**Product: two-high shielded SFP+ receptacle for host boards**

**Who and why**
- Switch makers need two SFP+ ports in the panel width of one.
- Technicians swap modules from the front aisle, under power and without tools.

**Volume and maker**
- 300,000 a year.
- We stamp thin strip and mould small plastic parts. Our dies can't leave a web narrower than three quarters of the strip's thickness.

**Must mate with**
- Modules to SFF-8432: 13.55 x 8.55 mm body, latch post 2.65 x 2.6 x 0.65 mm. Ports 14.0 x 8.95 mm, 48.8 mm deep.
- Card edges to SFF-8071: 1.0 mm thick, 20 pads. Connector nose at most 11.2 x 5.4 mm, starting 38.4 mm behind the mouth.
- Panel cut-out: 15.8 x 26.3 mm, centred 13.0 mm above the board's top face. The panel's mid-plane is 4 mm behind the mouth.
- Host board: 1.5 mm or thicker, front edge 8 mm behind the mouth. The hole pattern is ours to set.

**Room**
- Neighbouring units stand at 18 mm pitch.
- Overall length: 70 mm at most.
- Nothing reaches more than 4 mm below the board's top face.
- Mass: 26 g at most.

**Performance**
- A latched module holds against a 90 N pull.
- Plugging in takes 18 N at most, withdrawal 12.5 N at most.
- 16 Gb/s over 100 ohm pairs.
- 0.5 A at 3.3 V on any contact; the metal of the longest line stays under 25 milliohm.
- The shield is grounded to the panel on all four sides of the cut-out.

**Environment**
- -55 to +105 °C, indoors; no sealing against water or dust.
- Each module gives off 1.5 W. Host air moves at 1.5 m/s and should warm by no more than 15 K.

**Fitting**
- Goes onto a finished board from above in one stroke, without solder or heat.

## Design

**Where the latches can go**

The cut-out and the ports settle most of the cross-section. With 0.25 mm walls, a 25 mm shell has 24.5 mm inside. Two ports of 8.95 leave 6.6 mm between them, and that space should do some work.

With both modules upright, the lower latch would have to bend toward the board. It must clear a 0.65 mm post as well as its own preload, about 1.25 mm in all, and 0.7 mm of that would lie below the floor. The panel's edge is only 0.65 mm under the shell there, and the grounding contacts need that gap. So I turn the lower module over. Both posts then face the middle, and one hollow divider holds both latches. Its decks are 0.4 mm thick and leave 5.8 mm between them, so both tongues can bend at once.

**The shield**

The shell is an inverted U of nickel silver, with the rear wall in the same piece. Plated steel would be stiffer, but its cut edges would be bare unless it were plated after forming. In 0.25 mm strip the shell weighs about 8.7 g (3,980 mm² x 0.25 x 0.0087 g/mm³). In 0.4 mm it would weigh 13.8 g and take the whole unit from 21 g to over 26 g, past the limit.

A progressive die suits this volume. It asks for one thickness and bends of one thickness inside radius. The connector has to enter from behind, so the rear wall leaves the die flat, hinged on a slotted fold. It is folded down later and locked by two tabs of the side walls.

The floor is a separate stamping, because the walls' lower edges carry the board pins. It ends short of the connector, whose tails go down. Six windowed ears snap over catches lanced from the walls. The catch tips stop 0.03 mm below the window tops, so the floor can't sag into the 0.5 mm gap over the board.

Vents are 2 mm holes, 22 a side and 16 on top. At 8 GHz, the fundamental of 16 Gb/s, the wavelength is 37 mm, so a hole is about a nineteenth of it. A third row of them between the ports would pass too little air, so each side wall has 25 windows of 2.4 x 2.25 mm there, 134 mm² in all. Most open into the divider's hollow, the last three columns between the connector's noses. One is left out where a tab is bent down. Across the corners a window is an eleventh of the wavelength, so I keep them small and many.

For the panel contact I could cut fingers from the shell itself. At the same length and deflection, 0.25 mm fingers would strain five times as much as 0.05 mm ones. So four separate phosphor bronze springs, nickel plated, are hemmed over the rim and welded: ten fingers on each side, six above and six below. Their bows stand 0.86 mm out, and the cut-out presses each in by about 0.2. The lower bow dips below the board's top face, but it ends 6.8 mm behind the mouth, ahead of the board's edge.

**A latch that bends easily and pulls hard**

Each latch is a tongue cut from its deck, 5.1 mm wide and 18.5 long. At 1.25 mm of travel its strain is 3 x 0.4 x 1.25 / (2 x 18.5²) = 0.22%, which hard nickel silver takes without set. It needs about 2 N.

The arm lies flush in the deck. Only its last 7 mm ramps up, to a crest 0.53 mm into the port. The module has 0.4 mm of vertical play, so the tongue always reaches its belly. Grounding fingers beside the latch rise 0.63 for the same reason, and a comb of five at the rear rises 0.52.

A pull on the cable bears on the straight front edge of the post's hole. Beside the hole 2 x 1.075 x 0.4 = 0.86 mm² is left, so 90 N gives 105 MPa of plain tension. The ramp adds bending: the load line lies 0.21 mm off at the back of the hole's straight sides, worth about 330 MPa more until the ramp straightens. That is why the deck is thicker than the shell, and it is still the point I trust least.

Four tabs a side carry the divider in slits in the walls. Straight, they measure 18 mm across and can't enter a 14 mm shell. So the far wall leaves the die 28 degrees open and is closed over the tabs, which are then bent down. That also keeps them out of the neighbour's space.

**Forty lines round a corner**

The upper port's lines run up to 37 mm from card to board. Forty loose contacts stitched into one housing would leave long legs unsupported. I mould them in fours into flat wafers instead: ten wafers, 0.75 mm thick at 0.8 pitch. Each has its own key in the housing, so thickness errors don't add across the stack. Two kinds alternate, with tails 1.3 mm apart front to back, which leaves room between the board's holes. Their keys sit at different heights, so they can't be swapped.

Contacts are phosphor bronze, gold plated. In 0.2 mm strip the longest line comes to about 30 milliohm. In 0.3 mm it is 20 to 22, so 0.3 it is. Each beam is profiled in the plane of the strip, so the die sets its stiffness. The free gap between the rows is just under 0.3 mm; a 1.0 mm card pushes each beam back about 0.35, for roughly 1 N. A 0.2 mm sideways jog makes upper and lower rows interleave as the card's pads do.

Neighbouring traces form pairs. They run face to face in air or staggered in plastic, which I estimate at about 100 ohm, and less where they run face to face in plastic. The long traces therefore get air slots in the wafers.

The housing, wafers and tail organiser are PBT with 30% glass, flame-retardant. LCP would fill thin sections more easily, but nothing here sees soldering heat, and PBT stands 105 °C. The 0.225 mm skin over each contact is thin for PBT, and that stays open: the filling must be calculated before the moulds are cut, and the wafers need LCP if it fails.

**Getting it into the board**

Without solder, every pin has to hold by spring pressure. A solid pin would scrape or split the plating, so each has an eye that closes in the hole. The 13 cage pins are 1.2 mm wide for 1.05 holes, the tails 0.85 for 0.75. Their webs narrow to 0.25 mm in the 0.25 strip and 0.24 mm in the 0.3 strip, which our dies can still leave. The eyes are widest about 1.1 and 0.7 mm down, so a 1.5 mm board grips both.

Two plastic posts reach 3.5 mm down and find their holes first, then the cage pins at 3.0, then the tails at 2.0. An organiser plate pressed onto the posts holds all forty tails true to them. The roof presses on ribs of the housing, and the housing's pocket presses the wafers down.

**Order of assembly**

Nothing is bought but strip and resin.

1. Mould the wafers over their contacts, push them into the housing from behind, and press on the organiser.
2. Put the divider's tabs through the near wall, close the far wall and bend the tabs.
3. Snap on the floor, then weld on the four springs.
4. Slide the connector in from behind until its lugs seat in the notches. Fold the rear wall down and lock it.

**Check against the brief**

- Ports 14.0 x 8.95 x 48.8: met behind the mouth, missed at it. There the springs' hems narrow them to about 13.8 x 8.8, which the 13.55 x 8.55 module still passes. The buyer must be asked to allow that, or the rim has to be widened. The free crests leave 8.3 mm of height, and the module presses them back.
- Connector noses: met, 11.2 x 5.0, starting 38.4 behind the mouth. Each slot is 1.2 high behind a 1.3 mouth, for the 1.0 card, with ten contacts above and ten below. All touch at one depth, so the card's staggered pads set the order when modules are swapped under power.
- 18 mm pitch: met, 16.2 over the free bows.
- Length: met, 63.45 over the locking tabs.
- Below the board's top face: met, 3.5.
- Mass: met, 21 g.
- Panel grounding: open; met only with the panel in its nominal place. The bows are pressed in by only 0.2 mm, so a panel that lies further off than that loses contact on one side. The buyer has yet to give the panel's tolerance; if it is larger, the bows must stand higher.
- Line resistance: met at room temperature by calculation, 20 to 22 milliohm in the longest against 25. The value at 105 °C, with the bronze's grade fixed, is still to be calculated. At 0.5 A, 22 milliohm makes under 6 mW of heat; the temperature rise is to be tested.
- 90 N pull: to be tested on first samples. The linear sum of about 440 MPa leaves little margin and omits the notch at the hole's corners. That peak must be worked out first, and the tongue widened beside the hole if it is too high.
- Plugging in: to be tested. Twenty contacts at 1 N and friction of 0.3 give 6 N, the tongues under 2, and the latch's lip perhaps 3.
- Withdrawal: to be tested; the same sum without the lip gives about 8 N.
- 16 Gb/s and 100 ohm: to be tested. One kind of wafer has legs 1.3 mm longer, so the host's tracks must leave rearward to even out each pair. The short traces have no air slots, and their dip below 100 ohm needs a field calculation before release.
- Air warming by 15 K: not shown. It takes about 1.24 m/s through the windows, and what their resistance leaves of the host's 1.5 must be worked out before release. At full speed those of one side pass 134 mm² x 1.5 m/s = 0.20 l/s, which 3 W warms by about 12 K. With a third row of 2 mm holes instead, the 27 vents within the ports' depth would pass 85 mm² x 1.5 m/s = 0.13 l/s at best, and the air would still warm by about 20 K. The roof and floor vents lie along the stream and can't be counted on for the rest. A module also fills its port to within 0.4 mm of height, so larger holes there would help little. Still to be tested are the warming with modules in place and the shielding, which larger holes weaken.
- Temperature range: the materials suit it; contact force after long heat is to be tested.
- Fitting without solder: met in the layout; the pressing force is to be tested. The unit comes off again only with an extraction tool.

design.py (build123d, millimetres) builds the pieces and their assembly, and ends with product, the parts list, where each made piece names the folder of its shop programs. Its other words: joins: how the copies of a body hold; flexible: thin and springy; order: each copy with the way it comes from, and how far; show: about six seconds of the product at work; stands: false if it is held, hung or bolted down; mounted: what a wall, door or bench holds; set: formed after fitting; part_of: the larger machine; limbs: a latch, tab or flap that bends as part of its piece; yearly: how many are made in a year; spec: the ratings, loads, sizes and flows of such a product.

FILE: design.py
"""Stacked 2x1 SFP+ cage with its press-fit connector."""
from math import cos, degrees, radians, sin, tan

from build123d import *


# Shell: the mouth lies at x = 0, the lower edge of the walls at z = 0
T, BEND_R = 0.25, 0.25  # nickel silver strip, inside radius
PORT_W, PORT_H, PORT_DEPTH = 14, 8.95, 48.8  # SFF-8432 cage
LENGTH, HEIGHT, STANDOFF = 63.2, 25, 0.5
PLAY, CLEAR = 0.05, 0.15
INNER, OUTER, MID = PORT_W / 2, PORT_W / 2 + T, HEIGHT / 2
LAP = OUTER + T / 2  # middle of what lies flat against a side wall
REAR, FOLD_Z = -LENGTH + T, HEIGHT - T - BEND_R  # inner face of the rear wall; where the roof's folds end
SPLAY = 28  # the far wall leaves the die open by this angle, so that the divider's straight tabs pass
VENT_D, VENT_X, VENT_PITCH, VENT_COLUMNS, SIDE_ROWS, TOP_ROWS = 2, -12, 4.5, 11, 6.35, 4
GRILLE_X, GRILLE_PITCH, GRILLE_COLUMNS, GRILLE_ROWS, GRILLE_W, GRILLE_H = -10.6, 3, 13, 2.65, 2.4, 2.25  # windows between the ports, 134 mm2 a side
GRILLE_GAP = (6, 1)  # column and row without a window: an upper tab of the divider is bent down there
PIN_X, PIN_PITCH, PIN_COUNT, REAR_PIN_PITCH, SHOULDER_W, FOOT_W = -11.5, 8, 5, 4.2, 2, 1.2
PIN = dict(length=3, root=0.8, stem=0.55, width=1.2, eye=1.95, web=0.27)  # for plated holes of 1.05
CORNER_L, CORNER_H, HINGE_W, HINGE_SLOT_Y, HINGE_SLOT_W = 1.5, 1, 12, 2.9, 0.6
FLANGE_L, FLANGE_R, FLANGES = 3.8, 0.4, [(0, 4.5), (10.3, 22.5)]
BRIDGE_X, BRIDGE_Y, BRIDGE_L, BRIDGE_W, BRIDGE_H = -56, 3.5, 2, 1.3, 0.35
LUG_L, LUG_Y, LUG_Z, LUG_H = 3.75, 8, 7.2, 4.6
LOCK_X, LOCK_JOG, LOCK_Y, LOCK_Z, LOCK_W, LOCK_L, LOCK_R = -60.9, 1.3, 6.2, 13, 4, 1.5, 0.2  # tabs that lock the rear wall

# Floor
FLOOR_L = 47.7
LEDGES = [(-FLOOR_L, -44.8), (-42.2, -36.8), (-26.2, -20.8), (-10.2, -7.5)]  # they lie under the side walls
FOOT_X, EAR_W, EAR_H, EAR_R, EAR_LEG, EAR_NOTCH = [-15.5, -31.5], 3.8, 4.9, 0.6, 0.8, 0.7
EARS = [(x, EAR_W) for x in FOOT_X] + [(-4.2, 3)]  # x, width; the front one lies under the EMI spring
LEDGES += [(-2.2, -1)]
WINDOW_H, WINDOW_TOP, CATCH_L, CATCH_RISE = 1.8, 3.6, 1.6, 11
CATCHES = [(x, width - 2 * EAR_LEG - 0.4) for x, width in EARS]
CATCH_Z = WINDOW_TOP - CATCH_L  # its root; its tip holds the floor up against the walls

# Divider
DECK = MID - T - PORT_H  # from the middle to the belly plane of each port
DECK_T, DECK_R = 0.4, 0.35  # thicker than the shell, for a pull of 90 N on a latch
DECK_L = 37.5
TABS = [(-7.8, 1.4, 1), (-28.6, 2, 1), (-12, 2, -1), (-33, 2, -1)]  # x, width, upper or lower deck
KEYS = [(-2.85, 1.3, level) for level in (1, -1)]  # flush tabs under the EMI springs
TAB_L, TAB_LEAN, SLIT_H = 1.7, 0.13, 0.55
LATCH_W, LATCH_BAR, SLOT = 5.1, 2.9, 0.45  # bar: what its windows leave of the front wall
WIPER_Y, WIPER_W, WIPER_BAR = 5.05, 1, 3.8  # grounding fingers beside the latch
LATCH_RISE, WIPER_RISE = 0.55, 0.65  # at the crests: more than the 0.4 of play that a module has in its port
RAMP_L, COMB_RAMP_L = 7, 2  # each tongue lies flush in its deck, and only so much of its end rises into the port
LIP_X, LIP_L, LIP_DROP = -1.7, 0.65, 0.75  # the module's belly rides on the crest, so its post meets the lip above its edge
LATCH_L, WIPER_L, RAMP_R = 18.5, 12.5, 3  # long enough to stay under 0.3% of strain
BOSS_X, BOSS_W, BOSS_L, BOSS_H = -2.5, 2.65, 2.6, 0.65  # SFF-8432 latch post of a seated module
COMB_COUNT, COMB_CREST, COMB_RISE = 5, -36.3, 0.55  # rear grounding fingers, where the card holds the belly within 0.2 of the deck
LATCH_ROOT, WIPER_ROOT, COMB_ROOT = LIP_X - LATCH_L, LIP_X - WIPER_L, COMB_CREST + WIPER_L
LATCH_HOLE_X = BOSS_X + 2 * PLAY

# EMI springs, for a panel cut-out of 15.8 x 26.3 that presses each bow in by 0.2
SPRING_T, HEM_L, HEM_ANGLE = 0.05, 0.55, 174  # the hem gapes a little, to lead the rim in
RIM = T / 2 + SPRING_T  # the rim is notched so deep, and the hems end flush with the mouth
BAND_L, BAND_CHAMFER, SPRING_L, SIDE_FINGERS, SHORT_FINGERS = 1.5, 1, 6.8, 10, 6
FINGER_PITCH, FINGER_GAP, FINGER_R, BOW_ANGLE, BOW_R = 2.33, 0.45, 0.4, 32, 4.7
WELD_X, WELD_D, WELD_H, SIDE_WELDS, SHORT_WELDS = -0.8, 0.6, 0.03, [3.9, 5.6, 8.4, 10.2], [3.7, 5.3]

# Connector: the front face of its body lies at x = 0, the board at z = 0
POST_X, POST_Y, POST_D, POST_L, POST_TIP = -4.9, 5.4, 1.5, 3.5, 0.45  # for plain holes of 1.55
NOSE_L, NOSE_W, NOSE_H, HOLLOW_H = PORT_DEPTH - 38.4, 11.2, 5, 3.4  # within the 11.2 x 5.4 of the SFF-8071 connector
CARD_W, CARD_H, CARD_DEPTH, LEAD_IN = 9.4, 1.2, 6.3, 0.4  # SFF-8071 card slot, 1.3 high at its mouth; the module stops 0.4 before the card would
CARD_Z = 2.85  # the card lies 2.75 over the module's belly, which the grounding fingers lift off the deck
SLOTS_Z = [STANDOFF + MID + way * (DECK + CARD_Z) for way in (-1, 1)]
BODY_L, BODY_W, BODY_H, RIB, WALL, DRAFT = -REAR - PORT_DEPTH - PLAY, 11.6, 23, 1.4, 1, 0.5
PRESS_RIB_Y, STOP_RIB_Y, FRONT_WALL = 1.5, 4, 1.5
TOOTH_L, TOOTH_W, TOOTH_H, TOOTH_TAPER = 2, 0.42, 1.2, 2  # the grooves between them hold only the front of each beam
PITCH, WAFER_COUNT, WAFER_T, WAFER_X, WAFER_H = 0.8, 10, 0.75, -2, 21.5  # each wafer is placed by its own key and tails, and stands clear of the next
KEY_Z, KEY_L, KEY_H = {"A": 11.3, "B": 14.7}, 4, 2.2  # neither kind fits the other's windows
POCKET_W = WAFER_COUNT * PITCH + 4 * PLAY
ROW_Y = -PITCH / 4  # SFF-8071: seen from the mouth, each port's upper row lies so far left of the slot's middle, and its lower row as far right
CONTACT_T, BEAM_Z, CROWN_R, JOG_X, JOG_L = 0.3, 1.05, 0.8, -1.2, 0.6
TRACE_W, BEAM_W = 0.7, 0.6  # 0.21 and 0.18 mm2 for 0.5 A: 22 milliohm in the longest contact
BEAM = [(WAFER_X, BEAM_Z - TRACE_W / 2, TRACE_W), (4.1, 0.55, BEAM_W),  # x, inner edge from the slot's middle, depth
        (7.3, 0.12, BEAM_W), (8.5, 0.65, 0.3)]  # a card of 1.0 bends it by 0.35, with 0.9 N
TRACE_X, TRACE_PITCH, STAGGER = -4, 2.7, 0.65  # staggered in plastic, or face to face in air, two traces make a pair of 100 ohm
AIR_W, AIR_FROM, AIR_TO, PINCH_D, PINCH_PITCH = 1.2, 2, 6, 1, 4.5  # air slots, measured along the trace, and the mould's pins
TAIL = dict(length=2, root=0.6, stem=0.45, width=0.85, eye=1.4, web=0.3)  # for plated holes of 0.75
SHANK_W, SHANK_H, GUIDE_D, FUNNEL_D = 0.9, 1.6, 1, 1.25  # the shank over each tail centres in a hole of the organiser
ORGANISER_T, COLLAR_D, GRIP = 1, 3, 0.1
CRUSH_RIBS, CRUSH_R = 6, 0.15  # pointed ribs in each collar, and the circle round their section
ROWS, KINDS = range(4), "AB"  # contact rows from the board up; wafers A and B alternate, with staggered tails


def path(*corners, close=False):
    """A polyline through (u, v) or (u, v, corner radius)."""
    radii = [c[2] if len(c) > 2 else 0 for c in corners]
    with BuildLine() as line:
        FilletPolyline(*[c[:2] for c in corners], radius=radii if close else radii[1:-1], close=close)
    return line.edges()


def outline(*corners):
    with BuildSketch() as sketch:
        make_face(path(*corners, close=True))
    return sketch.sketch


def strip(thickness, *corners):
    """The section of a bent strip from its middle line; a corner's radius is the inside one."""
    with BuildSketch() as sketch:
        trace(path(*[(*c[:2], c[2] + thickness / 2) if len(c) > 2 else c for c in corners]), thickness)
    return sketch.sketch


def span(u0, u1, v0, v1, mode=Mode.ADD):
    """A rectangle between its edges, in the open sketch."""
    with Locations(((u0 + u1) / 2, (v0 + v1) / 2)):
        Rectangle(abs(u1 - u0), abs(v1 - v0), mode=mode)


def needle(length, root, stem, width, eye, web):
    """An eye-of-needle press-fit pin that hangs from the origin. Its eye runs through all that is wider than the hole."""
    centre, neck = -0.4 * length, -0.82 * length
    with BuildSketch() as pin:
        with BuildLine():
            ThreePointArc((root / 2, 0), (width / 2, centre), (stem / 2, neck))
            Polyline((stem / 2, neck), (stem / 2, stem / 2 - length), (stem / 4, -length), (0, -length))
            Line((0, 0), (root / 2, 0))
            mirror(about=Plane.YZ)
        make_face()
        with Locations((0, centre)):
            Ellipse(width / 2 - web, eye / 2, mode=Mode.SUBTRACT)
    return pin.sketch


def board_pins(places):
    """Press-fit pins on their stand-off shoulders, in the open sketch."""
    for u in places:
        span(u - SHOULDER_W / 2, u + SHOULDER_W / 2, -STANDOFF, T)
        add(Pos(u, -STANDOFF) * needle(**PIN))


def staggered_vents(columns):
    return [(VENT_X - i * VENT_PITCH, y) for i in columns for y in ((-TOP_ROWS, TOP_ROWS) if i % 2 else (0,))]


def spring_half(fingers):
    return (fingers * FINGER_PITCH - FINGER_GAP) / 2


def rim_notch(fingers, middle=0):
    """Room for a spring's hem."""
    half = spring_half(fingers) - BAND_CHAMFER + CLEAR
    return Pos(0, middle) * outline((-RIM, -half), (0, -half), (0, half), (-RIM, half))


def side_wall(closed, splay=0):
    """A side wall on its fold, with its pins, the catches for the floor and the tab that locks the rear wall."""
    corner, unbent = Axis((0, INNER - BEND_R, FOLD_Z), (-1, 0, 0)), radians(splay) * (BEND_R + T / 2)
    with BuildPart() as wall:
        with BuildSketch(Plane.XZ.offset(-OUTER)):
            span(-LENGTH + CORNER_L, 0, 0, FOLD_Z + unbent)
            span(REAR + BEND_R, 0, 0, HEIGHT - CORNER_H)
            span(-LENGTH, REAR + BEND_R, FLANGES[1][1] + T, HEIGHT - CORNER_H)
            span(-LENGTH, REAR + LUG_L + 2 * PLAY, LUG_Z - LUG_H / 2 - CLEAR, LUG_Z + LUG_H / 2 + CLEAR, Mode.SUBTRACT)
            span(-LENGTH, LOCK_X + SLOT, LOCK_Z - LOCK_W / 2 - T, LOCK_Z + LOCK_W / 2 + T, Mode.SUBTRACT)
            add(rim_notch(SIDE_FINGERS, MID), mode=Mode.SUBTRACT)
            for x0, x1 in LEDGES:
                span(x0 - CLEAR, x1 + CLEAR, 0, T, Mode.SUBTRACT)
            for x, width in EARS:
                span(x - width / 2 - CLEAR, x + width / 2 + CLEAR, 0, EAR_NOTCH, Mode.SUBTRACT)
            for x in FOOT_X:
                span(x - FOOT_W / 2, x + FOOT_W / 2, -STANDOFF, EAR_NOTCH)
            for x, width in CATCHES:
                span(x - width / 2, x + width / 2, CATCH_Z, CATCH_Z + CATCH_L, Mode.SUBTRACT)
            board_pins(PIN_X - i * PIN_PITCH for i in range(PIN_COUNT))
            for x, width, level in TABS + KEYS:  # most of the play lies in front, so that the latches can't shift back
                with Locations((x + (CLEAR - PLAY) / 2, MID + level * (DECK - DECK_T / 2))):
                    Rectangle(width + CLEAR + PLAY, SLIT_H, mode=Mode.SUBTRACT)
            with Locations((VENT_X - (VENT_COLUMNS - 1) * VENT_PITCH / 2, MID)), GridLocations(VENT_PITCH, 2 * SIDE_ROWS, VENT_COLUMNS, 2):
                Circle(VENT_D / 2, mode=Mode.SUBTRACT)
            with Locations([(GRILLE_X - i * GRILLE_PITCH, MID + row * GRILLE_ROWS / 2)
                            for i in range(GRILLE_COLUMNS) for row in (-1, 1) if (i, row) != GRILLE_GAP]):
                RectangleRounded(GRILLE_W, GRILLE_H, CLEAR, mode=Mode.SUBTRACT)
        extrude(amount=T)
        out, up = CATCH_L * sin(radians(CATCH_RISE)), CATCH_Z + CATCH_L * cos(radians(CATCH_RISE))
        for x, width in CATCHES:  # lanced
            with BuildSketch(Plane.YZ.offset(x)):
                add(outline((INNER, CATCH_Z), (OUTER, CATCH_Z), (OUTER + out, up), (INNER + out, up)))
            extrude(amount=width / 2, both=True)
        with BuildSketch(Plane.XY.offset(LOCK_Z)):  # locking tab, jogged inward under the upper flange
            side, behind, shortening = OUTER - T / 2, -LENGTH - T / 2, (2 - radians(90)) * (LOCK_R + T / 2)
            end = [(behind, LOCK_Y, LOCK_R), (behind, LOCK_Y - LOCK_L)] if closed else [(behind - LOCK_L + shortening, LOCK_Y)]
            add(strip(T, (LOCK_X + SLOT, side), (LOCK_X, side, BEND_R), (LOCK_X - LOCK_JOG, LOCK_Y, BEND_R), *end))
        extrude(amount=LOCK_W / 2, both=True)
    with BuildPart() as folded:
        with BuildSketch(Plane.XZ.offset(BEND_R - INNER)):
            span(-LENGTH + CORNER_L, 0, HEIGHT - T, HEIGHT)
        revolve(axis=corner, revolution_arc=90 - splay)
        add((Pos(0, 0, -unbent) * wall.part).rotate(corner, -splay))
    return folded.part


def hinge_slots(bottom):
    """Two slots weaken the rear wall's fold, in the open sketch."""
    for y in (-HINGE_SLOT_Y, HINGE_SLOT_Y):
        span(y - HINGE_SLOT_W / 2, y + HINGE_SLOT_W / 2, bottom, HEIGHT, Mode.SUBTRACT)


def rear_wall():
    """The rear wall with its pins, and four flanges that lap the sides above and below the lugs."""
    back, tip = -LENGTH + T / 2, -LENGTH + FLANGE_L
    with BuildPart() as wall:
        with BuildSketch():
            add(strip(T, (tip, -LAP), (back, -LAP, BEND_R), (back, LAP, BEND_R), (tip, LAP)))
        extrude(amount=HEIGHT)
        with BuildSketch(Plane.XZ):
            for z0, z1 in FLANGES:
                add(outline((-LENGTH, z0), (tip, z0, FLANGE_R), (tip, z1, FLANGE_R), (-LENGTH, z1)))
        extrude(amount=PORT_W, both=True, mode=Mode.INTERSECT)
        with BuildSketch(Plane.YZ.offset(-LENGTH)):
            span(-INNER + T, INNER - T, 0, HEIGHT - CORNER_H)
            span(-HINGE_W / 2, HINGE_W / 2, 0, FOLD_Z)
            board_pins([-REAR_PIN_PITCH, 0, REAR_PIN_PITCH])
            hinge_slots(HEIGHT - CORNER_H)
        extrude(amount=T)
        with BuildSketch(Plane.YZ.offset(-LENGTH)):  # slits for the locking tabs
            for s in (-1, 1):
                span(s * (LOCK_Y - T / 2 - LOCK_R), s * (LOCK_Y + T), LOCK_Z - LOCK_W / 2 - T, LOCK_Z + LOCK_W / 2 + T)
        extrude(amount=T, mode=Mode.SUBTRACT)
    return wall.part


def make_shell(closed=True):
    """Roof, sides and rear wall in one stamping, which leaves the die open. The far wall is closed over the divider's tabs;
    once the connector is in, the rear wall is folded down and two tabs are bent over it."""
    fold, allowance = REAR + BEND_R, radians(90) * (BEND_R + T / 2)
    with BuildPart() as shell:
        add(side_wall(closed))
        mirror(about=Plane.XZ, mode=Mode.REPLACE)
        add(side_wall(closed, 0 if closed else SPLAY))
        with BuildSketch(Plane.XY.offset(HEIGHT)):  # the roof, with its vents and the bridges' cuts
            span(-LENGTH + CORNER_L, 0, BEND_R - INNER, INNER - BEND_R)
            span(fold, 0, -HINGE_W / 2, HINGE_W / 2)
            add(rim_notch(SHORT_FINGERS), mode=Mode.SUBTRACT)
            with Locations(staggered_vents(range(VENT_COLUMNS))):
                Circle(VENT_D / 2, mode=Mode.SUBTRACT)
            with Locations((BRIDGE_X, -BRIDGE_Y), (BRIDGE_X, BRIDGE_Y)):
                Rectangle(BRIDGE_W, BRIDGE_L, mode=Mode.SUBTRACT)
        extrude(amount=-T)
        end, flat = BRIDGE_L / 2, BRIDGE_L / 2 - BRIDGE_H
        with BuildSketch(Plane.YZ.offset(BRIDGE_X)), Locations((-BRIDGE_Y, HEIGHT), (BRIDGE_Y, HEIGHT)):  # two bridges stop the housing
            add(outline((-end, 0), (-end, -T), (-flat, -T - BRIDGE_H), (flat, -T - BRIDGE_H), (end, -T), (end, 0), (flat, -BRIDGE_H), (-flat, -BRIDGE_H)))
        extrude(amount=BRIDGE_W / 2, both=True)
        hinge = Axis((fold, 0, FOLD_Z), (0, -1, 0))
        with BuildSketch(Plane.YZ.offset(fold)):
            span(-HINGE_W / 2, HINGE_W / 2, HEIGHT - T, HEIGHT)
            hinge_slots(HEIGHT - T)
        if closed:
            revolve(axis=hinge, revolution_arc=90)
            add(rear_wall())
        else:
            extrude(amount=-allowance)
            add(Pos(-allowance, 0, 0) * rear_wall().rotate(hinge, -90))
    return shell.part


def make_floor():
    """Closes the lower port; six windowed ears snap over the shell's catches."""
    with BuildPart() as floor:
        with BuildSketch(Plane.YZ):
            add(strip(T, (-LAP, EAR_H), (-LAP, T / 2, BEND_R), (LAP, T / 2, BEND_R), (LAP, EAR_H)))
        extrude(amount=-FLOOR_L)
        with BuildSketch(Plane.XZ):
            for x, width in EARS:
                add(Pos(x, 0) * outline((-width / 2, 0), (width / 2, 0), (width / 2, EAR_H, EAR_R), (-width / 2, EAR_H, EAR_R)))
                with Locations((x, WINDOW_TOP - WINDOW_H / 2)):
                    RectangleRounded(width - 2 * EAR_LEG, WINDOW_H, CLEAR, mode=Mode.SUBTRACT)
        extrude(amount=PORT_W, both=True, mode=Mode.INTERSECT)
        with BuildSketch():
            span(-FLOOR_L, 0, -INNER + PLAY, INNER - PLAY)
            for x0, x1 in LEDGES:
                span(x0, x1, -OUTER, OUTER)
            add(rim_notch(SHORT_FINGERS), mode=Mode.SUBTRACT)
        extrude(amount=T)
        with BuildSketch():
            with Locations(staggered_vents(range(8))):
                Circle(VENT_D / 2)
            with Locations([(x, y) for x in FOOT_X for y in (-OUTER, OUTER)]):  # the shell's feet pass here
                Rectangle(FOOT_W + 2 * CLEAR, 4 * T)
        extrude(amount=EAR_NOTCH + PLAY, mode=Mode.SUBTRACT)
    return floor.part

def make_latch_divider(closed=True):
    """Two decks with their latches, joined by the front wall, about their middle plane. The tabs are bent down in the shell."""
    t, deck, edge, comb_w = DECK_T, DECK - DECK_T / 2, INNER - SPRING_T - PLAY, COMB_COUNT * (WIPER_W + SLOT) + SLOT
    tongues = [(0, LATCH_W, LATCH_ROOT, LATCH_RISE, LATCH_BAR)] + [(y, WIPER_W, WIPER_ROOT, WIPER_RISE, WIPER_BAR) for y in (-WIPER_Y, WIPER_Y)]
    with BuildPart() as divider:
        with BuildSketch(Plane.XZ):
            add(strip(t, (-DECK_L, deck), (-t / 2, deck, DECK_R), (-t / 2, 0)))
        extrude(amount=edge, both=True)
        for y, width, root, rise, bar in tongues:  # a flush arm, a ramp up to the crest, and a lead-in lip
            with BuildSketch(Plane.XY.offset(bar / 2)):
                span(root - SLOT, 0, y - width / 2 - SLOT, y + width / 2 + SLOT)
                with Locations((root - SLOT, y)), GridLocations(0, width + SLOT, 1, 2):
                    Circle(SLOT / 2)
            extrude(amount=DECK, mode=Mode.SUBTRACT)
            with BuildSketch(Plane.XZ.offset(-y)):
                add(strip(t, (root - SLOT, deck), (LIP_X - RAMP_L, deck, RAMP_R), (LIP_X, deck + rise, DECK_R), (LIP_X + LIP_L, deck + rise - LIP_DROP)))
            extrude(amount=width / 2, both=True)
        corners = edges().filter_by(lambda e: abs(e.length - t) < 0.001)
        fillet(corners.filter_by_position(Axis.Z, LATCH_BAR / 2, LATCH_BAR / 2), SLOT)  # the latch's window and its lip have round corners
        fillet(corners.filter_by_position(Axis.X, LIP_X, -t).filter_by_position(Axis.Y, -LATCH_W / 2, LATCH_W / 2), SLOT)
        slope = Plane((LIP_X, 0, deck + LATCH_RISE), x_dir=(RAMP_L, 0, LATCH_RISE), z_dir=(-LATCH_RISE, 0, RAMP_L))
        half, length = BOSS_W / 2 + CLEAR, LATCH_HOLE_X - BOSS_X + BOSS_L
        with BuildSketch(slope), Locations((LATCH_HOLE_X - LIP_X, 0)):  # the pointed hole for the module's post
            add(outline((0, -half, CLEAR), (0, half, CLEAR), (-length, half, T), (-length - half, 0, T), (-length, -half, T)))
        extrude(amount=t, both=True, mode=Mode.SUBTRACT)
        with BuildSketch():  # room for the comb and for the springs' hems
            span(-DECK_L, COMB_ROOT + SLOT, -comb_w / 2, comb_w / 2)
            with Locations((COMB_ROOT + SLOT, 0)), GridLocations(0, WIPER_W + SLOT, 1, COMB_COUNT + 1):
                Circle(SLOT / 2)
            for s in (-1, 1):
                span(-RIM - HEM_L - SLOT, 0, s * (edge - CLEAR), s * edge)
        extrude(amount=DECK, mode=Mode.SUBTRACT)
        for i in range(COMB_COUNT):
            with BuildSketch(Plane.XZ.offset((i - (COMB_COUNT - 1) / 2) * (WIPER_W + SLOT))):
                add(strip(t, (COMB_ROOT + SLOT, deck), (COMB_CREST + COMB_RAMP_L, deck, RAMP_R), (COMB_CREST, deck + COMB_RISE, DECK_R), (-DECK_L, deck)))
            extrude(amount=WIPER_W / 2, both=True)
        mirror(about=Plane.XY)
        for x, width, level in KEYS:
            with Locations([(x, s * (edge + OUTER) / 2, level * deck) for s in (-1, 1)]):
                Box(width, OUTER - edge, t)
        tab = strip(t, (edge, 0), (OUTER + t / 2 + TAB_LEAN, 0, DECK_R), (OUTER + t / 2, -TAB_L))  # its tip bears on the wall
        if not closed:
            tip = edge + tab.area / t
            tab = outline((edge, -t / 2), (tip, -t / 2), (tip, t / 2), (edge, t / 2))
        for x, width, level in TABS:
            with BuildSketch(Plane.YZ.offset(x)):
                add(Pos(0, level * deck) * tab)
                mirror(about=Plane.YZ)
            extrude(amount=width / 2, both=True)
    return divider.part


def emi_spring(fingers, welds):
    """Bowed fingers on a band that is hemmed over the rim. It lies on z = 0, with the rim along y."""
    half, mid, bow = spring_half(fingers), SPRING_T / 2, (SPRING_L - BAND_L) / 2
    with BuildPart() as spring:
        with BuildSketch(Plane.XZ):
            add(strip(SPRING_T, (-RIM, mid), (-BAND_L, mid, FINGER_R), (-BAND_L - bow, mid + bow * tan(radians(BOW_ANGLE)), BOW_R), (-SPRING_L, mid)))
        extrude(amount=half, both=True)
        with BuildSketch():
            for s in (-1, 1):
                add(outline((-RIM, s * half), (-RIM, s * (half - BAND_CHAMFER)), (-RIM - BAND_CHAMFER, s * half)))
            with Locations((-BAND_L + CLEAR, 0)), GridLocations(0, FINGER_PITCH, 1, fingers - 1):
                Rectangle(SPRING_L, FINGER_GAP, align=(Align.MAX, Align.CENTER))
        extrude(amount=BOW_R, both=True, mode=Mode.SUBTRACT)
        with Locations([(WELD_X, s * y) for y in welds for s in (-1, 1)]):  # dimples bear on the wall where the laser welds
            dimple = dict(bottom_radius=WELD_D / 2 - WELD_H, top_radius=WELD_D / 2, height=WELD_H, align=(Align.CENTER, Align.CENTER, Align.MAX))
            Cone(**dimple)
            with Locations((0, 0, SPRING_T)):
                Cone(**dimple, mode=Mode.SUBTRACT)
        with BuildSketch(Plane.XZ):  # the hem
            with BuildLine():
                curl = CenterArc((-RIM, -T / 2), T / 2 + mid, 90, -HEM_ANGLE)
                Line(curl @ 1, curl @ 1 + HEM_L * (curl % 1))
            trace(line_width=SPRING_T)
        extrude(amount=half - BAND_CHAMFER, both=True)
    return spring.part


def make_side_emi_spring():
    return emi_spring(SIDE_FINGERS, SIDE_WELDS)


def make_short_emi_spring():
    return emi_spring(SHORT_FINGERS, SHORT_WELDS)


def beam_place(row):
    """The middle of the card slot that a row serves, and the side of it on which the row lies."""
    return SLOTS_Z[row // 2], 1 if row % 2 else -1


def wafer_places(kind):
    return [(i - (WAFER_COUNT - 1) / 2) * PITCH for i in range(KINDS.index(kind), WAFER_COUNT, 2)]


def wafer_room():
    """The pocket for the wafers, open behind and below, the windows for their keys, and the hollows of the noses."""
    with BuildPart() as room:
        with BuildSketch(Plane.YZ.offset(WAFER_X)):
            span(-POCKET_W / 2, POCKET_W / 2, 0, WAFER_H)
        extrude(amount=-WAFER_X - BODY_L, taper=-DRAFT)
        with BuildSketch(Plane.YZ), Locations([(y, KEY_Z[kind]) for kind in KINDS for y in wafer_places(kind)]):
            Rectangle(WAFER_T + PLAY, KEY_H + 2 * PLAY)
        extrude(amount=WAFER_X, taper=-DRAFT)
        with BuildSketch(Plane.YZ.offset(WAFER_X)), Locations([(0, z) for z in SLOTS_Z]):
            Rectangle(POCKET_W, HOLLOW_H)
        extrude(amount=NOSE_L - FRONT_WALL - WAFER_X, taper=DRAFT)
    return room.part


def make_connector_housing():
    """Two card noses on a body that takes the wafers from behind; lugs for the shell, posts for the board."""
    slots, rail, back, base = [(0, z) for z in SLOTS_Z], INNER - 2 * PLAY, Plane.YZ.offset(-BODY_L), Plane.XY.offset(ORGANISER_T)
    with BuildPart() as housing:
        with BuildSketch(back):  # body, and rails along the shell's walls
            span(-BODY_W / 2, BODY_W / 2, 0, BODY_H)
            span(-rail, rail, 0, ORGANISER_T + RIB)
            span(-rail, rail, BODY_H - RIB, BODY_H)
            fillet(vertices(), RIB / 4)
        extrude(amount=BODY_L, taper=DRAFT)
        split(bisect_by=base)
        with BuildSketch(Plane.XY.offset(STANDOFF + HEIGHT - T)):  # long ribs touch the roof and take the seating force, short ones meet its bridges
            for y, end in ((PRESS_RIB_Y, 0), (STOP_RIB_Y, PORT_DEPTH + BRIDGE_X - BRIDGE_W / 2 - PLAY)):
                half = RIB / 2 - (end + BODY_L) * tan(radians(DRAFT))
                add(outline((-BODY_L, y - RIB / 2), (end, y - half), (end, y + half), (-BODY_L, y + RIB / 2)))
            mirror(about=Plane.XZ)
        extrude(amount=BODY_H - HEIGHT - WALL)
        with BuildSketch(back), Locations((0, STANDOFF + LUG_Z)):
            RectangleRounded(2 * LUG_Y, LUG_H, RIB / 4)
        extrude(amount=LUG_L, taper=DRAFT)
        with BuildSketch(back), Locations([(s * (POCKET_W / 2 + LUG_Y) / 2, STANDOFF + LUG_Z) for s in (-1, 1)]):  # cored out
            RectangleRounded(LUG_Y - POCKET_W / 2 - 2 * RIB + PLAY, LUG_H - 2 * WALL, RIB / 4)
        extrude(amount=LUG_L - WALL, taper=2 * DRAFT, mode=Mode.SUBTRACT)
        with BuildSketch(Plane.YZ), Locations(slots):
            Rectangle(NOSE_W, NOSE_H)
        extrude(amount=NOSE_L, taper=DRAFT)
        chamfer(edges().filter_by(Axis.Y).group_by(Axis.X)[-1], LEAD_IN)
        add(wafer_room(), mode=Mode.SUBTRACT)
        with BuildSketch(Plane.YZ.offset(NOSE_L - FRONT_WALL)):  # teeth lead the beams' tips in and keep them apart
            for z, way in map(beam_place, ROWS):
                level = z + way * (CARD_H / 2 + 2 * PLAY + TOOTH_H / 2)
                with Locations((-way * ROW_Y, level)), GridLocations(PITCH, 0, WAFER_COUNT, 1):
                    Rectangle(TOOTH_W, TOOTH_H)
                with Locations((way * POCKET_W / 2, level)):  # the last tooth runs into the side wall
                    Rectangle(TOOTH_W, TOOTH_H)
        extrude(amount=-TOOTH_L, taper=TOOTH_TAPER)
        with BuildSketch(Plane.YZ.offset(NOSE_L - CARD_DEPTH)), Locations(slots):
            Rectangle(CARD_W, CARD_H)
        extrude(amount=CARD_DEPTH, taper=-DRAFT, mode=Mode.SUBTRACT)
        chamfer([edge for face in faces().group_by(Axis.X)[-1] for edge in face.inner_wires()[0].edges()], LEAD_IN)
        with BuildSketch(base), Locations((POST_X, -POST_Y), (POST_X, POST_Y)):
            Circle(POST_D / 2)
        extrude(amount=-ORGANISER_T - POST_L, taper=DRAFT)
        chamfer(edges().group_by(Axis.Z)[0], POST_TIP)
    return housing.part


def tail_x(row, kind):
    return TRACE_X - row * TRACE_PITCH + (STAGGER if kind == "A" else -STAGGER)


def trace_line(row, kind):
    """The middle of a trace, from its beam down to its shank. Those of wafer B turn down further back than those of A,
    and the host's tracks, which leave rearward, make the two legs of a pair equally long."""
    slot, way = beam_place(row)
    x, z = tail_x(row, kind), slot + way * BEAM_Z
    return Wire(path((WAFER_X, z), (x, z, 1 + 2 * row), (x, SHANK_H)))


def contact_blank(row, kind):
    """Beam, trace, shank and press-fit tail."""
    (slot, way), tail = beam_place(row), tail_x(row, kind)
    inner = [(u, slot + way * v) for u, v, _ in BEAM]
    outer = [(u, slot + way * (v + depth)) for u, v, depth in BEAM]
    inner[-2], outer[-2] = (*inner[-2], CROWN_R), (*outer[-2], CROWN_R - BEAM_W)
    with BuildSketch() as blank:
        add(outline(*inner, *reversed(outer)))
        trace(trace_line(row, kind), TRACE_W)
        span(tail - SHANK_W / 2, tail + SHANK_W / 2, CLEAR, SHANK_H)
        span(tail - TAIL["root"] / 2, tail + TAIL["root"] / 2, 0, CLEAR)
        add(Pos(tail, 0) * needle(**TAIL))
    return blank.sketch


def make_contact(row, kind):
    """The beam is jogged a quarter pitch aside, so that the rows interleave as the pads of a module's card do."""
    with BuildPart() as contact:
        with BuildSketch(Plane.XZ):
            add(contact_blank(row, kind))
        extrude(amount=PITCH, both=True)
        with BuildSketch():
            aside, radius = beam_place(row)[1] * ROW_Y, 2 * CONTACT_T
            add(strip(CONTACT_T, (-BODY_L, 0), (JOG_X, 0, radius), (JOG_X + JOG_L, aside, radius), (NOSE_L, aside)))
        extrude(amount=HEIGHT, both=True, mode=Mode.INTERSECT)
    return contact.part


def make_wafer(kind):
    """An insulating plate moulded round four contacts. Its key enters the housing's front wall, and the pocket's roof presses it into the board."""
    tip = WAFER_X + KEY_L
    with BuildPart() as wafer:
        with BuildSketch(Plane.XZ):
            rise = (BODY_L + WAFER_X) * tan(radians(DRAFT))
            add(outline((-BODY_L, ORGANISER_T), (WAFER_X, ORGANISER_T), (WAFER_X, WAFER_H), (-BODY_L, WAFER_H + rise)))
            span(WAFER_X, tip, KEY_Z[kind] - KEY_H / 2, KEY_Z[kind] + KEY_H / 2)
            for row in ROWS[2:]:  # the long traces: an air slot where neighbours run face to face, and holes where the mould pinches them
                line = trace_line(row, kind)
                SlotArc(line.trim(AIR_FROM / line.length, AIR_TO / line.length), AIR_W, mode=Mode.SUBTRACT)
                with Locations([(tail_x(row, kind), i * PINCH_PITCH) for i in (1, 2, 3)]):
                    Circle(PINCH_D / 2, mode=Mode.SUBTRACT)
        extrude(amount=WAFER_T / 2, both=True)
        chamfer(edges().group_by(Axis.X)[-1], LEAD_IN / 2)
        with BuildSketch(Plane.XZ):
            add([contact_blank(row, kind) for row in ROWS])
            span(WAFER_X, NOSE_L, 0, HEIGHT, Mode.SUBTRACT)
        extrude(amount=CONTACT_T / 2, both=True, mode=Mode.SUBTRACT)
    return wafer.part


def make_tail_organiser():
    """Pressed onto the posts from below, it holds the forty tails true to them and locks the wafers in the housing."""
    posts = [(POST_X, -POST_Y), (POST_X, POST_Y)]
    with BuildPart() as organiser:
        with BuildSketch():
            with Locations((-BODY_L / 2, 0)):
                RectangleRounded(BODY_L, 2 * POST_Y, RIB / 4)
            with Locations(posts):
                Circle(COLLAR_D / 2)
                Circle(POST_D / 2 + PLAY, mode=Mode.SUBTRACT)
                with PolarLocations((POST_D - GRIP) / 2 + CRUSH_R, CRUSH_RIBS):  # their tips crush on the post
                    RegularPolygon(CRUSH_R, 3, rotation=180)
        extrude(amount=ORGANISER_T)
        with Locations([(tail_x(row, kind), y, ORGANISER_T) for row in ROWS for kind in KINDS for y in wafer_places(kind)]):
            CounterSinkHole(GUIDE_D / 2, FUNNEL_D / 2, counter_sink_angle=60)
    return organiser.part


BOARD = POST_L  # the posts' tips stand on z = 0
LIFT = BOARD + STANDOFF


def stack(piece, kind):
    """The copies of a wafer or contact, in every second place of the stack."""
    return [Location((-PORT_DEPTH, y, BOARD)) * piece for y in wafer_places(kind)]


if __name__ == "__main__":
    side_spring, short_spring = make_side_emi_spring(), make_short_emi_spring()
    assembly = Compound(children=[
        Location((0, 0, LIFT)) * make_shell(),  # Shell-1
        Location((0, 0, LIFT)) * make_floor(),  # Floor-1
        Location((0, 0, LIFT + MID)) * make_latch_divider(),  # Latch divider-1
        Location((0, -OUTER, LIFT + MID), (90, 0, 0)) * side_spring,  # Side EMI spring-1
        Location((0, OUTER, LIFT + MID), (-90, 0, 0)) * side_spring,  # Side EMI spring-2
        Location((0, 0, LIFT + HEIGHT)) * short_spring,  # Short EMI spring-1
        Location((0, 0, LIFT), (180, 0, 0)) * short_spring,  # Short EMI spring-2
        Location((-PORT_DEPTH, 0, BOARD)) * make_connector_housing(),  # Connector housing-1
        Location((-PORT_DEPTH, 0, BOARD)) * make_tail_organiser(),  # Tail organiser-1
        *stack(make_wafer("A"), "A"),  # Wafer A
        *stack(make_wafer("B"), "B"),  # Wafer B
        *stack(make_contact(0, "A"), "A"),  # Contact A1
        *stack(make_contact(1, "A"), "A"),  # Contact A2
        *stack(make_contact(2, "A"), "A"),  # Contact A3
        *stack(make_contact(3, "A"), "A"),  # Contact A4
        *stack(make_contact(0, "B"), "B"),  # Contact B1
        *stack(make_contact(1, "B"), "B"),  # Contact B2
        *stack(make_contact(2, "B"), "B"),  # Contact B3
        *stack(make_contact(3, "B"), "B"),  # Contact B4
    ])

PLASTIC = "PBT-GF30 V0"
WAFERS = {f"Wafer {kind}-{n + 1}": [f"Contact {kind}{row + 1}-{n + 1}" for row in ROWS] for n in range(WAFER_COUNT // 2) for kind in KINDS}
SPRINGS = {"Side EMI spring-1": ("Shell-1", [0, -5, 0]), "Side EMI spring-2": ("Shell-1", [0, 5, 0]),  # what each is welded to, and its way out
           "Short EMI spring-1": ("Shell-1", [0, 0, 5]), "Short EMI spring-2": ("Floor-1", [0, 0, -5])}
DECKS = {"upper": 1, "lower": -1}
LATCH_FLUSH, WIPER_SWING, COMB_SWING = map(degrees, (LATCH_RISE / LATCH_L, WIPER_RISE / WIPER_L, COMB_RISE / WIPER_L))  # under a module that lies on the deck
LATCH_SWING = LATCH_FLUSH + degrees((BOSS_H + PLAY) / LATCH_L)  # clear of that module's post


def tongue(name, level, root, tip, y, width, swing):
    """A tongue of the divider that the module presses toward the middle."""
    z, half = level * (DECK - DECK_T / 2), (width + SLOT) / 2
    return {"name": name, "of": "Latch divider-1", "at": [root, y, LIFT + MID + z], "axis": [0, level if tip > root else -level, 0],
            "range": [0, swing], "box": [[min(root, tip), y - half, z - 1], [max(root, tip), y + half, z + 1]]}


def port_moves(port, latch, module):
    """With a module (1) or without (0)."""
    return {f"{port} latch": latch, f"{port} comb": module * COMB_SWING, **{f"{port} {side} finger": module * WIPER_SWING for side in ("near", "far")}}


product = {
    "name": "Stacked 2x1 SFP+ cage with press-fit connector",
    "yearly": 300000,
    "part_of": "network switch",
    "stands": False,
    "mounted": ["Shell-1", "Connector housing-1", *sum(WAFERS.values(), [])],  # the host's board takes pins, posts and tails
    "pieces": {
        "Shell": {"folder": "shell", "material": "nickel silver", "finish": "nickel silver", "set": True},
        "Floor": {"folder": "floor", "material": "nickel silver", "finish": "nickel silver"},
        "Latch divider": {"folder": "divider", "material": "nickel silver", "finish": "nickel silver", "set": True},
        "Side EMI spring": {"folder": "side_spring", "material": "phosphor bronze", "finish": "nickel", "flexible": True},
        "Short EMI spring": {"folder": "short_spring", "material": "phosphor bronze", "finish": "nickel", "flexible": True},
        "Connector housing": {"folder": "housing", "material": PLASTIC, "finish": "#34364a plastic"},
        "Tail organiser": {"folder": "organiser", "material": PLASTIC, "finish": "#34364a plastic"},
        **{f"Wafer {kind}": {"folder": f"wafer_{kind.lower()}", "material": PLASTIC, "finish": "black plastic"} for kind in KINDS},
        **{f"Contact {kind}{row + 1}": {"folder": f"contact_{kind.lower()}{row + 1}", "material": "phosphor bronze", "finish": "gold"}
           for kind in KINDS for row in ROWS},
    },
    "joins": [
        ["Latch divider-1", "Shell-1", "stake"],  # eight tabs in slits are bent down outside, not upset
        ["Floor-1", "Shell-1", "snap"],
        ["Tail organiser-1", "Connector housing-1", "press"],
        *[[spring, wall, "weld"] for spring, (wall, _) in SPRINGS.items()],  # laser spots
        *[[wafer, contact, "overmould"] for wafer, contacts in WAFERS.items() for contact in contacts],
    ],
    "limbs": [limb for port, level in DECKS.items() for limb in (  # each bends along its length, not about its root
        tongue(f"{port} latch", level, LATCH_ROOT, 0, 0, LATCH_W, LATCH_SWING),
        tongue(f"{port} near finger", level, WIPER_ROOT, 0, -WIPER_Y, WIPER_W, WIPER_SWING),
        tongue(f"{port} far finger", level, WIPER_ROOT, 0, WIPER_Y, WIPER_W, WIPER_SWING),
        tongue(f"{port} comb", level, COMB_ROOT, -DECK_L - SLOT, 0, COMB_COUNT * (WIPER_W + SLOT) - SLOT, COMB_SWING))],
    "order": [
        *[{"group": wafer.lower(), "steps": [*[{"put": [c], "from": [0, 1, 0], "travel": 2} for c in contacts], {"put": [wafer], "from": [0, 1, 0], "travel": 2}]}
          for wafer, contacts in WAFERS.items()],  # the four contacts are laid into the mould at once, and the wafer is injected round them
        {"put": ["Connector housing-1"]},
        *[{"put": [f"@{wafer.lower()}"], "from": [-1, 0, 0], "travel": 25} for wafer in WAFERS],
        {"put": ["Tail organiser-1"], "from": [0, 0, -1], "travel": 6},
        {"group": "cage", "steps": [
            {"put": ["Shell-1"]},
            {"put": ["Latch divider-1"], "path": [[0, 2.1, 0], [0, 0, -22]]},  # its straight tabs enter the near wall, and a die closes the far wall over the others
            {"put": ["Floor-1"], "from": [0, 0, -1], "travel": 10},
            *[{"put": [spring], "path": [[HEM_L + 2 * PLAY, 0, 0], out]} for spring, (_, out) in SPRINGS.items()]]},
        {"put": ["@cage"], "from": [1, 0, 0], "travel": 55},  # with the rear wall open, which is then folded down and locked
    ],
    "show": [step for port in DECKS for step in (
        {"move": port_moves(port, LATCH_SWING, 1), "seconds": 1},
        {"move": port_moves(port, LATCH_FLUSH, 1), "seconds": 0.5},
        {"move": port_moves(port, LATCH_SWING, 1), "seconds": 0.8},
        {"move": port_moves(port, 0, 0), "seconds": 0.7})],
    "spec": {
        "mates": [["Shell-1", "SFP cage"]],
        "amps": {contact: 0.5 for wafer in ("Wafer A-3", "Wafer B-3") for contact in WAFERS[wafer]},  # all forty are rated so; here one of each shape
        "volts": 3.3,
        "air": {"in": [0, -1, 0], "watts": 3, "rise": 15},  # for two modules of 1.5 W; the host's air passes the vents on all sides
        "grams": 21,
        "celsius": [-55, 105],
        "loads": [{"on": "Latch divider-1", "newtons": 90, "way": [1, 0, 0], "at": [LATCH_HOLE_X, 0, LIFT + MID + DECK + LATCH_RISE - DECK_T / 2]},  # a latched module pulls in the tongue's hole
                  {"on": "Connector housing-1", "newtons": 18, "way": [-1, 0, 0], "at": [NOSE_L - PORT_DEPTH, 0, BOARD + SLOTS_Z[1]]}],  # plugging in
    },
}
